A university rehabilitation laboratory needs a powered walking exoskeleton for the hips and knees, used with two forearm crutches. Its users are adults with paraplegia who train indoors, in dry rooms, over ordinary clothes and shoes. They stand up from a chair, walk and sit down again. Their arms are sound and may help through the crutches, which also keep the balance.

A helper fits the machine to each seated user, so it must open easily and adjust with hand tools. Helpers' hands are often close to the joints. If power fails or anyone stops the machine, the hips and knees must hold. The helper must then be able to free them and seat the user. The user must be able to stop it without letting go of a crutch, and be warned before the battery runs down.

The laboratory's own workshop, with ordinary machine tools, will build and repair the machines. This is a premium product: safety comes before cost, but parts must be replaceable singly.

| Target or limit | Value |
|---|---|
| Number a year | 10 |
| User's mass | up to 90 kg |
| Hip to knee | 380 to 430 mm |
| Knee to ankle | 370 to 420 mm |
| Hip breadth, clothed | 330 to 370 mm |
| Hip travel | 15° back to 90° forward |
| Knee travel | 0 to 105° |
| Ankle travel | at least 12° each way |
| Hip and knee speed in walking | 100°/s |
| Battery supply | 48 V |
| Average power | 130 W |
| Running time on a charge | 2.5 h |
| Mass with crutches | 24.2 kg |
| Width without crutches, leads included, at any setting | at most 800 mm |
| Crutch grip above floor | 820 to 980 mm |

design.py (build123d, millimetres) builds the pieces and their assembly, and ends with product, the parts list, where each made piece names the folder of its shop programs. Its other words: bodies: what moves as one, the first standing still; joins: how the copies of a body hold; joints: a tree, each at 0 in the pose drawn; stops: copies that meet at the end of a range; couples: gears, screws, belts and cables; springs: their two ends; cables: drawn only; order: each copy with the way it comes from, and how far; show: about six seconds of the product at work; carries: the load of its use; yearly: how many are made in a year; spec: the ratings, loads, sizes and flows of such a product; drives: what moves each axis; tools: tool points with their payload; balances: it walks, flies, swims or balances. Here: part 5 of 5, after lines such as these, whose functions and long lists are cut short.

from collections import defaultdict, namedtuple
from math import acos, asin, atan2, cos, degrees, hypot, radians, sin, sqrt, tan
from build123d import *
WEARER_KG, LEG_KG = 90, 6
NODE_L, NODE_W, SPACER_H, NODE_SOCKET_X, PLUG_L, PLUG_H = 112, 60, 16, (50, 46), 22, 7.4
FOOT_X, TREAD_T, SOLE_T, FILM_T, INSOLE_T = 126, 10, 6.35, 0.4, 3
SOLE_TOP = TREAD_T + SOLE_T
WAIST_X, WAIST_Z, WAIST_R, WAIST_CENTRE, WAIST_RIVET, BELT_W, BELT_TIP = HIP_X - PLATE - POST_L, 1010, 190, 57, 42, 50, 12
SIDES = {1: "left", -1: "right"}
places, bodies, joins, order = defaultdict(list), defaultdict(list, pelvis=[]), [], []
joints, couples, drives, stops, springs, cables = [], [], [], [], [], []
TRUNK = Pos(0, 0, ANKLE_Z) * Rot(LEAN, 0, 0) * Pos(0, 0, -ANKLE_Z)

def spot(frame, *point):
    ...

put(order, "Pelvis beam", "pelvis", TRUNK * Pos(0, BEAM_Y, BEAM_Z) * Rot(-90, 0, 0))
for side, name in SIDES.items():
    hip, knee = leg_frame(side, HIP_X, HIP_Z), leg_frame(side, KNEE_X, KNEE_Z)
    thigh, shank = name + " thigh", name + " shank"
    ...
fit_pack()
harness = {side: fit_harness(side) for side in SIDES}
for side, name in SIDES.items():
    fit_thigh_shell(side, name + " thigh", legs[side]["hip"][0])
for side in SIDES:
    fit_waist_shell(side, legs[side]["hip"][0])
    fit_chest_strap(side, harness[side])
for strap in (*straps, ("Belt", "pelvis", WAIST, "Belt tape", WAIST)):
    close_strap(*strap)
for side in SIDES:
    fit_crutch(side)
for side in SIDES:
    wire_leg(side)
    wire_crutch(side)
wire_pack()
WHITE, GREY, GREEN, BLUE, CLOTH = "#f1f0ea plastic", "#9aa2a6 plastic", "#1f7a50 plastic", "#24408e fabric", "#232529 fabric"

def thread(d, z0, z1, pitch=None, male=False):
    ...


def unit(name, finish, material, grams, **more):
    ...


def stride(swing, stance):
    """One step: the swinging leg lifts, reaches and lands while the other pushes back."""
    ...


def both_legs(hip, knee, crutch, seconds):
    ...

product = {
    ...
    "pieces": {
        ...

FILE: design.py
        "Trunk gland": unit("cable gland M16x1.5 with long thread, for 5 to 10 mm", "black plastic", "PA6", 8, threads=[thread(16, 0, -12, 1.5, True)]),
        "Trunk gland nut": unit("gland lock nut M16x1.5", "black plastic", "PA6", 2, threads=[thread(16, 0, 5, 1.5)]),
        "Spacer": unit("hexagon spacer M3 x 16, male and female", "brass", "brass", 3, threads=[thread(3, 0, -5, male=True), thread(3, SPACER_H, SPACER_H - 7)]),
        "Grommet": unit("rubber grommet for a 22 mm hole, bore 18", "black rubber", "rubber NBR", 1.5),
        "Zip": unit("coil zip no. 8, 1,050 long", CLOTH, "fabric", 25),
        "Side piping": unit("sew-in piping 4 mm, 500 long", "#4a4d54 fabric", "fabric", 3.5),
        "Edge piping": unit("sew-in piping 4 mm, 520 long", "#4a4d54 fabric", "fabric", 3.5),
        "Buckle body": unit("side-release buckle 20 mm, female half", "black plastic", "acetal (POM)", 4),
        "Buckle tongue": unit("side-release buckle 20 mm, male half", "black plastic", "acetal (POM)", 3),
        "Ladder lock": unit("ladder lock buckle 25 mm", "black plastic", "acetal (POM)", 6),
        "Strap slider": unit("three-bar slider 25 mm", "black plastic", "acetal (POM)", 2),
        "Instep tape": unit("sew-on hook and loop tape 75 x 70, both halves", CLOTH, "fabric", 4),
        "Tape patch": unit("sew-on hook and loop tape 25 x 45, both halves", CLOTH, "fabric", 1),
        "Upper thigh tape": unit("sew-on hook tape 38 x 115", CLOTH, "fabric", 1.5),
        "Lower thigh tape": unit("sew-on hook tape 38 x 107", CLOTH, "fabric", 1.5),
        "Calf tape": unit("sew-on hook and loop tape 50 x 185, both halves", CLOTH, "fabric", 6),
        "Belt tape": unit("sew-on hook tape 50 x 80", CLOTH, "fabric", 1.5),
        "Sole sensor": unit("film pressure sensor, four cells, with plug, left foot", "black plastic", "PET", 6),
        "Right sole sensor": unit("film pressure sensor, four cells, with plug, right foot", "black plastic", "PET", 6),
        "Thrust washer": unit("PTFE-faced bronze thrust washer 12 x 24 x 1.5", "bronze", "phosphor bronze", 4),
        "Limit pin": unit("hardened dowel ISO 8734, 8 m6 x 20", "steel", "bearing steel 100Cr6", 7.8),
        "Dowel": unit("hardened dowel ISO 8734, 8 m6 x 20", "steel", "bearing steel 100Cr6", 7.8),
        "Cross pin": unit("grooved pin ISO 8740, 3 x 26", "stainless steel", "stainless steel 303", 1.4),
        "Spring screw": {"bought": "ISO4026 M16x12"},
        "Gib screw": {"bought": "ISO4026 M4x8", "finish": "blackened steel"},
        "Load cell": unit("button force sensor 1 kN, 19 x 7", "stainless steel", "stainless steel 304", 12),
        "Rubber tip": unit("rubber crutch ferrule, 19 mm", "#8d908f rubber", "rubber NR", 35),
        "Snap button": unit("V spring clip with 8 mm snap button", "stainless steel", "stainless spring steel 301", 4, flexible=True),
        "Rivet": unit("tubular rivet 6 x 7.3 with 12 mm caps", "nickel", "brass", 3.4, set=True),
        "Flush stud": {"bought": "STUD M5x12"},
        "Washer M8": {"bought": "ISO7089 M8"},
        "Wide washer M4": unit("wide washer ISO 7093 M4", "zinc steel", "steel", 1),
        "Lock nut M8": {"bought": "ISO7040 M8"},
        "Lock nut M5": {"bought": "ISO7040 M5"},
        "Tapping screw": {"bought": "TAPPING 2.2x6.5"},
        "Cap screw M3x8": {"bought": "ISO4762 M3x8", "finish": "blackened steel"},
        "Cap screw M3x12": {"bought": "ISO4762 M3x12", "finish": "blackened steel"},
        "Cap screw M3x25": {"bought": "ISO4762 M3x25", "finish": "blackened steel"},
        "Cap screw M4x12": {"bought": "ISO4762 M4x12", "finish": "blackened steel"},
        "Cap screw M4x25": {"bought": "ISO4762 M4x25", "finish": "blackened steel"},
        "Cap screw M5x12": {"bought": "ISO4762 M5x12", "finish": "blackened steel"},
        "Cap screw M6x20": {"bought": "ISO4762 M6x20", "finish": "blackened steel"},
        "Cap screw M6x25": {"bought": "ISO4762 M6x25", "finish": "blackened steel"},
        "Cap screw M6x35": {"bought": "ISO4762 M6x35", "finish": "blackened steel"},
        "Button screw M3x6": {"bought": "ISO7380 M3x6", "finish": "blackened steel"},
        "Button screw M3x8": {"bought": "ISO7380 M3x8", "finish": "blackened steel"},
        "Button screw M4x6": {"bought": "ISO7380 M4x6", "finish": "blackened steel"},

        "Button screw M4x10": {"bought": "ISO7380 M4x10", "finish": "blackened steel"},
        "Button screw M4x12": {"bought": "ISO7380 M4x12", "finish": "blackened steel"},
        "Button screw M4x16": {"bought": "ISO7380 M4x16", "finish": "blackened steel"},
        "Button screw M5x12": {"bought": "ISO7380 M5x12", "finish": "blackened steel"},
        "Button screw M5x25": {"bought": "ISO7380 M5x25", "finish": "blackened steel"},
        "Button screw M5x35": {"bought": "ISO7380 M5x35", "finish": "blackened steel"},
        "Button screw M6x16": {"bought": "ISO7380 M6x16", "finish": "blackened steel"},
        "Button screw M6x25": {"bought": "ISO7380 M6x25", "finish": "blackened steel"},
        "Sunk screw M4x10": {"bought": "ISO10642 M4x10", "finish": "blackened steel"},
        "Sunk screw M4x12": {"bought": "ISO10642 M4x12", "finish": "blackened steel"},
        "Sunk screw M4x14": {"bought": "ISO10642 M4x14", "finish": "blackened steel"},
        "Sunk screw M5x8": {"bought": "ISO10642 M5x8", "finish": "blackened steel"},
        "Sunk screw M5x12": {"bought": "ISO10642 M5x12", "finish": "blackened steel"},
    },
    "bodies": dict(bodies),
    # Screws go in with thread-locker, which is not listed, but for those that have a lock nut or set the size
    "joins": joins,
    "joints": joints,
    "stops": stops,
    "couples": couples,
    "drives": drives,
    "springs": springs,
    # Rails. Battery, 48 V 10.5 Ah: through the 30 A fuse and the main switch to the power board.
    # Drives, 48 V, 9 A rated and 28 A peak: through the contactor, then a 15 A fuse and one trunk cable a leg to the hip box and on to the knee box.
    # A trunk has 4 x 0.75 mm2, two cores a pole and each on a pin of its own, a CAN pair, and 2 x 0.25 mm2 for the brakes and their release.
    # Brakes, 48 V 0.4 A: from the battery's side, through the stop button and the contactor's auxiliary contact, so that no motor can feed it. It also enables the servo drives.
    # Release, 48 V 0.4 A: straight off the battery or the charger, by a 1 A fuse and the button under the pack. While a helper holds it, the brakes open with the drives dead, and he can seat the wearer.
    # 5 V, 3 A from the power board's converter, behind a 2 A fuse: computer, inertial sensor, sounder, and each crutch behind 5.6 ohm and a 150 mA resettable fuse of its own.
    # 3.3 V on the power board: latch and watchdog, at the level of the computer's pins. 5 V and 3.3 V, 0.5 A on each node board: its logic and sensors.
    # The battery's gauge reports over CAN. With 20% left, after 3.1 h, the sounder and the grips' red lamps warn; under 10% it only stands and sits down.
    # Each motor (7 A peak): the servo drive in the box below it, by the motor lead; Hall sensors and encoder by the feedback lead.
    # Each brake (0.1 A): the node board's switch, by two cores of the motor lead. Each angle encoder and sole film: the node board, by its own lead.
    # Stop button, on top of the pack: in series with the contactor's coil and the brakes' rail. The wearer has a normally closed stop key under each thumb, in a 24 V loop through the coiled leads.
    # Any of the three clears a latch on the power board. Latch or watchdog drop the contactor: the drives are cut and the brakes close. The latch stays off until it is armed anew.
    # Charge socket, 54.6 V 2 A: through a blocking diode and a 3 A fuse on the power board. Brake resistor: the power board's clamp.
    # Grip buttons and tip load cell: the crutch board, which reaches the pack by the coiled lead.
    "cables": cables,
    # The wearer is strapped to the pelvis and stands on the soles. Each of his legs weighs 14.5 kg; LEG_KG at the sole has the same moment about the hip
    "tools": [*[{"on": f"Insole-{k + 1}", "at": [side * FOOT_X, 0, SOLE_TOP + INSOLE_T], "payload_kg": LEG_KG} for k, side in enumerate(SIDES)],
              {"on": "Pelvis beam-1", "at": spot(TRUNK, 0, 0, WAIST_Z), "payload_kg": WEARER_KG}],
    "carries": [{"on": ["Insole-1", "Insole-2"], "newtons": round(9.81 * WEARER_KG)}],
    "order": order,
    "balances": True,  # it walks, but the wearer keeps the balance with the crutches
    # In rising the knees give 110 N m each of the 160 that the wearer needs; his arms give the rest through the crutches
    "show": [*stride("left", "right"), *stride("right", "left"), both_legs(0, 0, 0, 0.6), both_legs(88, 90, 10, 1.3), both_legs(0, 0, 0, 1.3)],
    "spec": {"grams": 24200, "volts": 48, "watts": 130, "run_hours": 2.5},
}
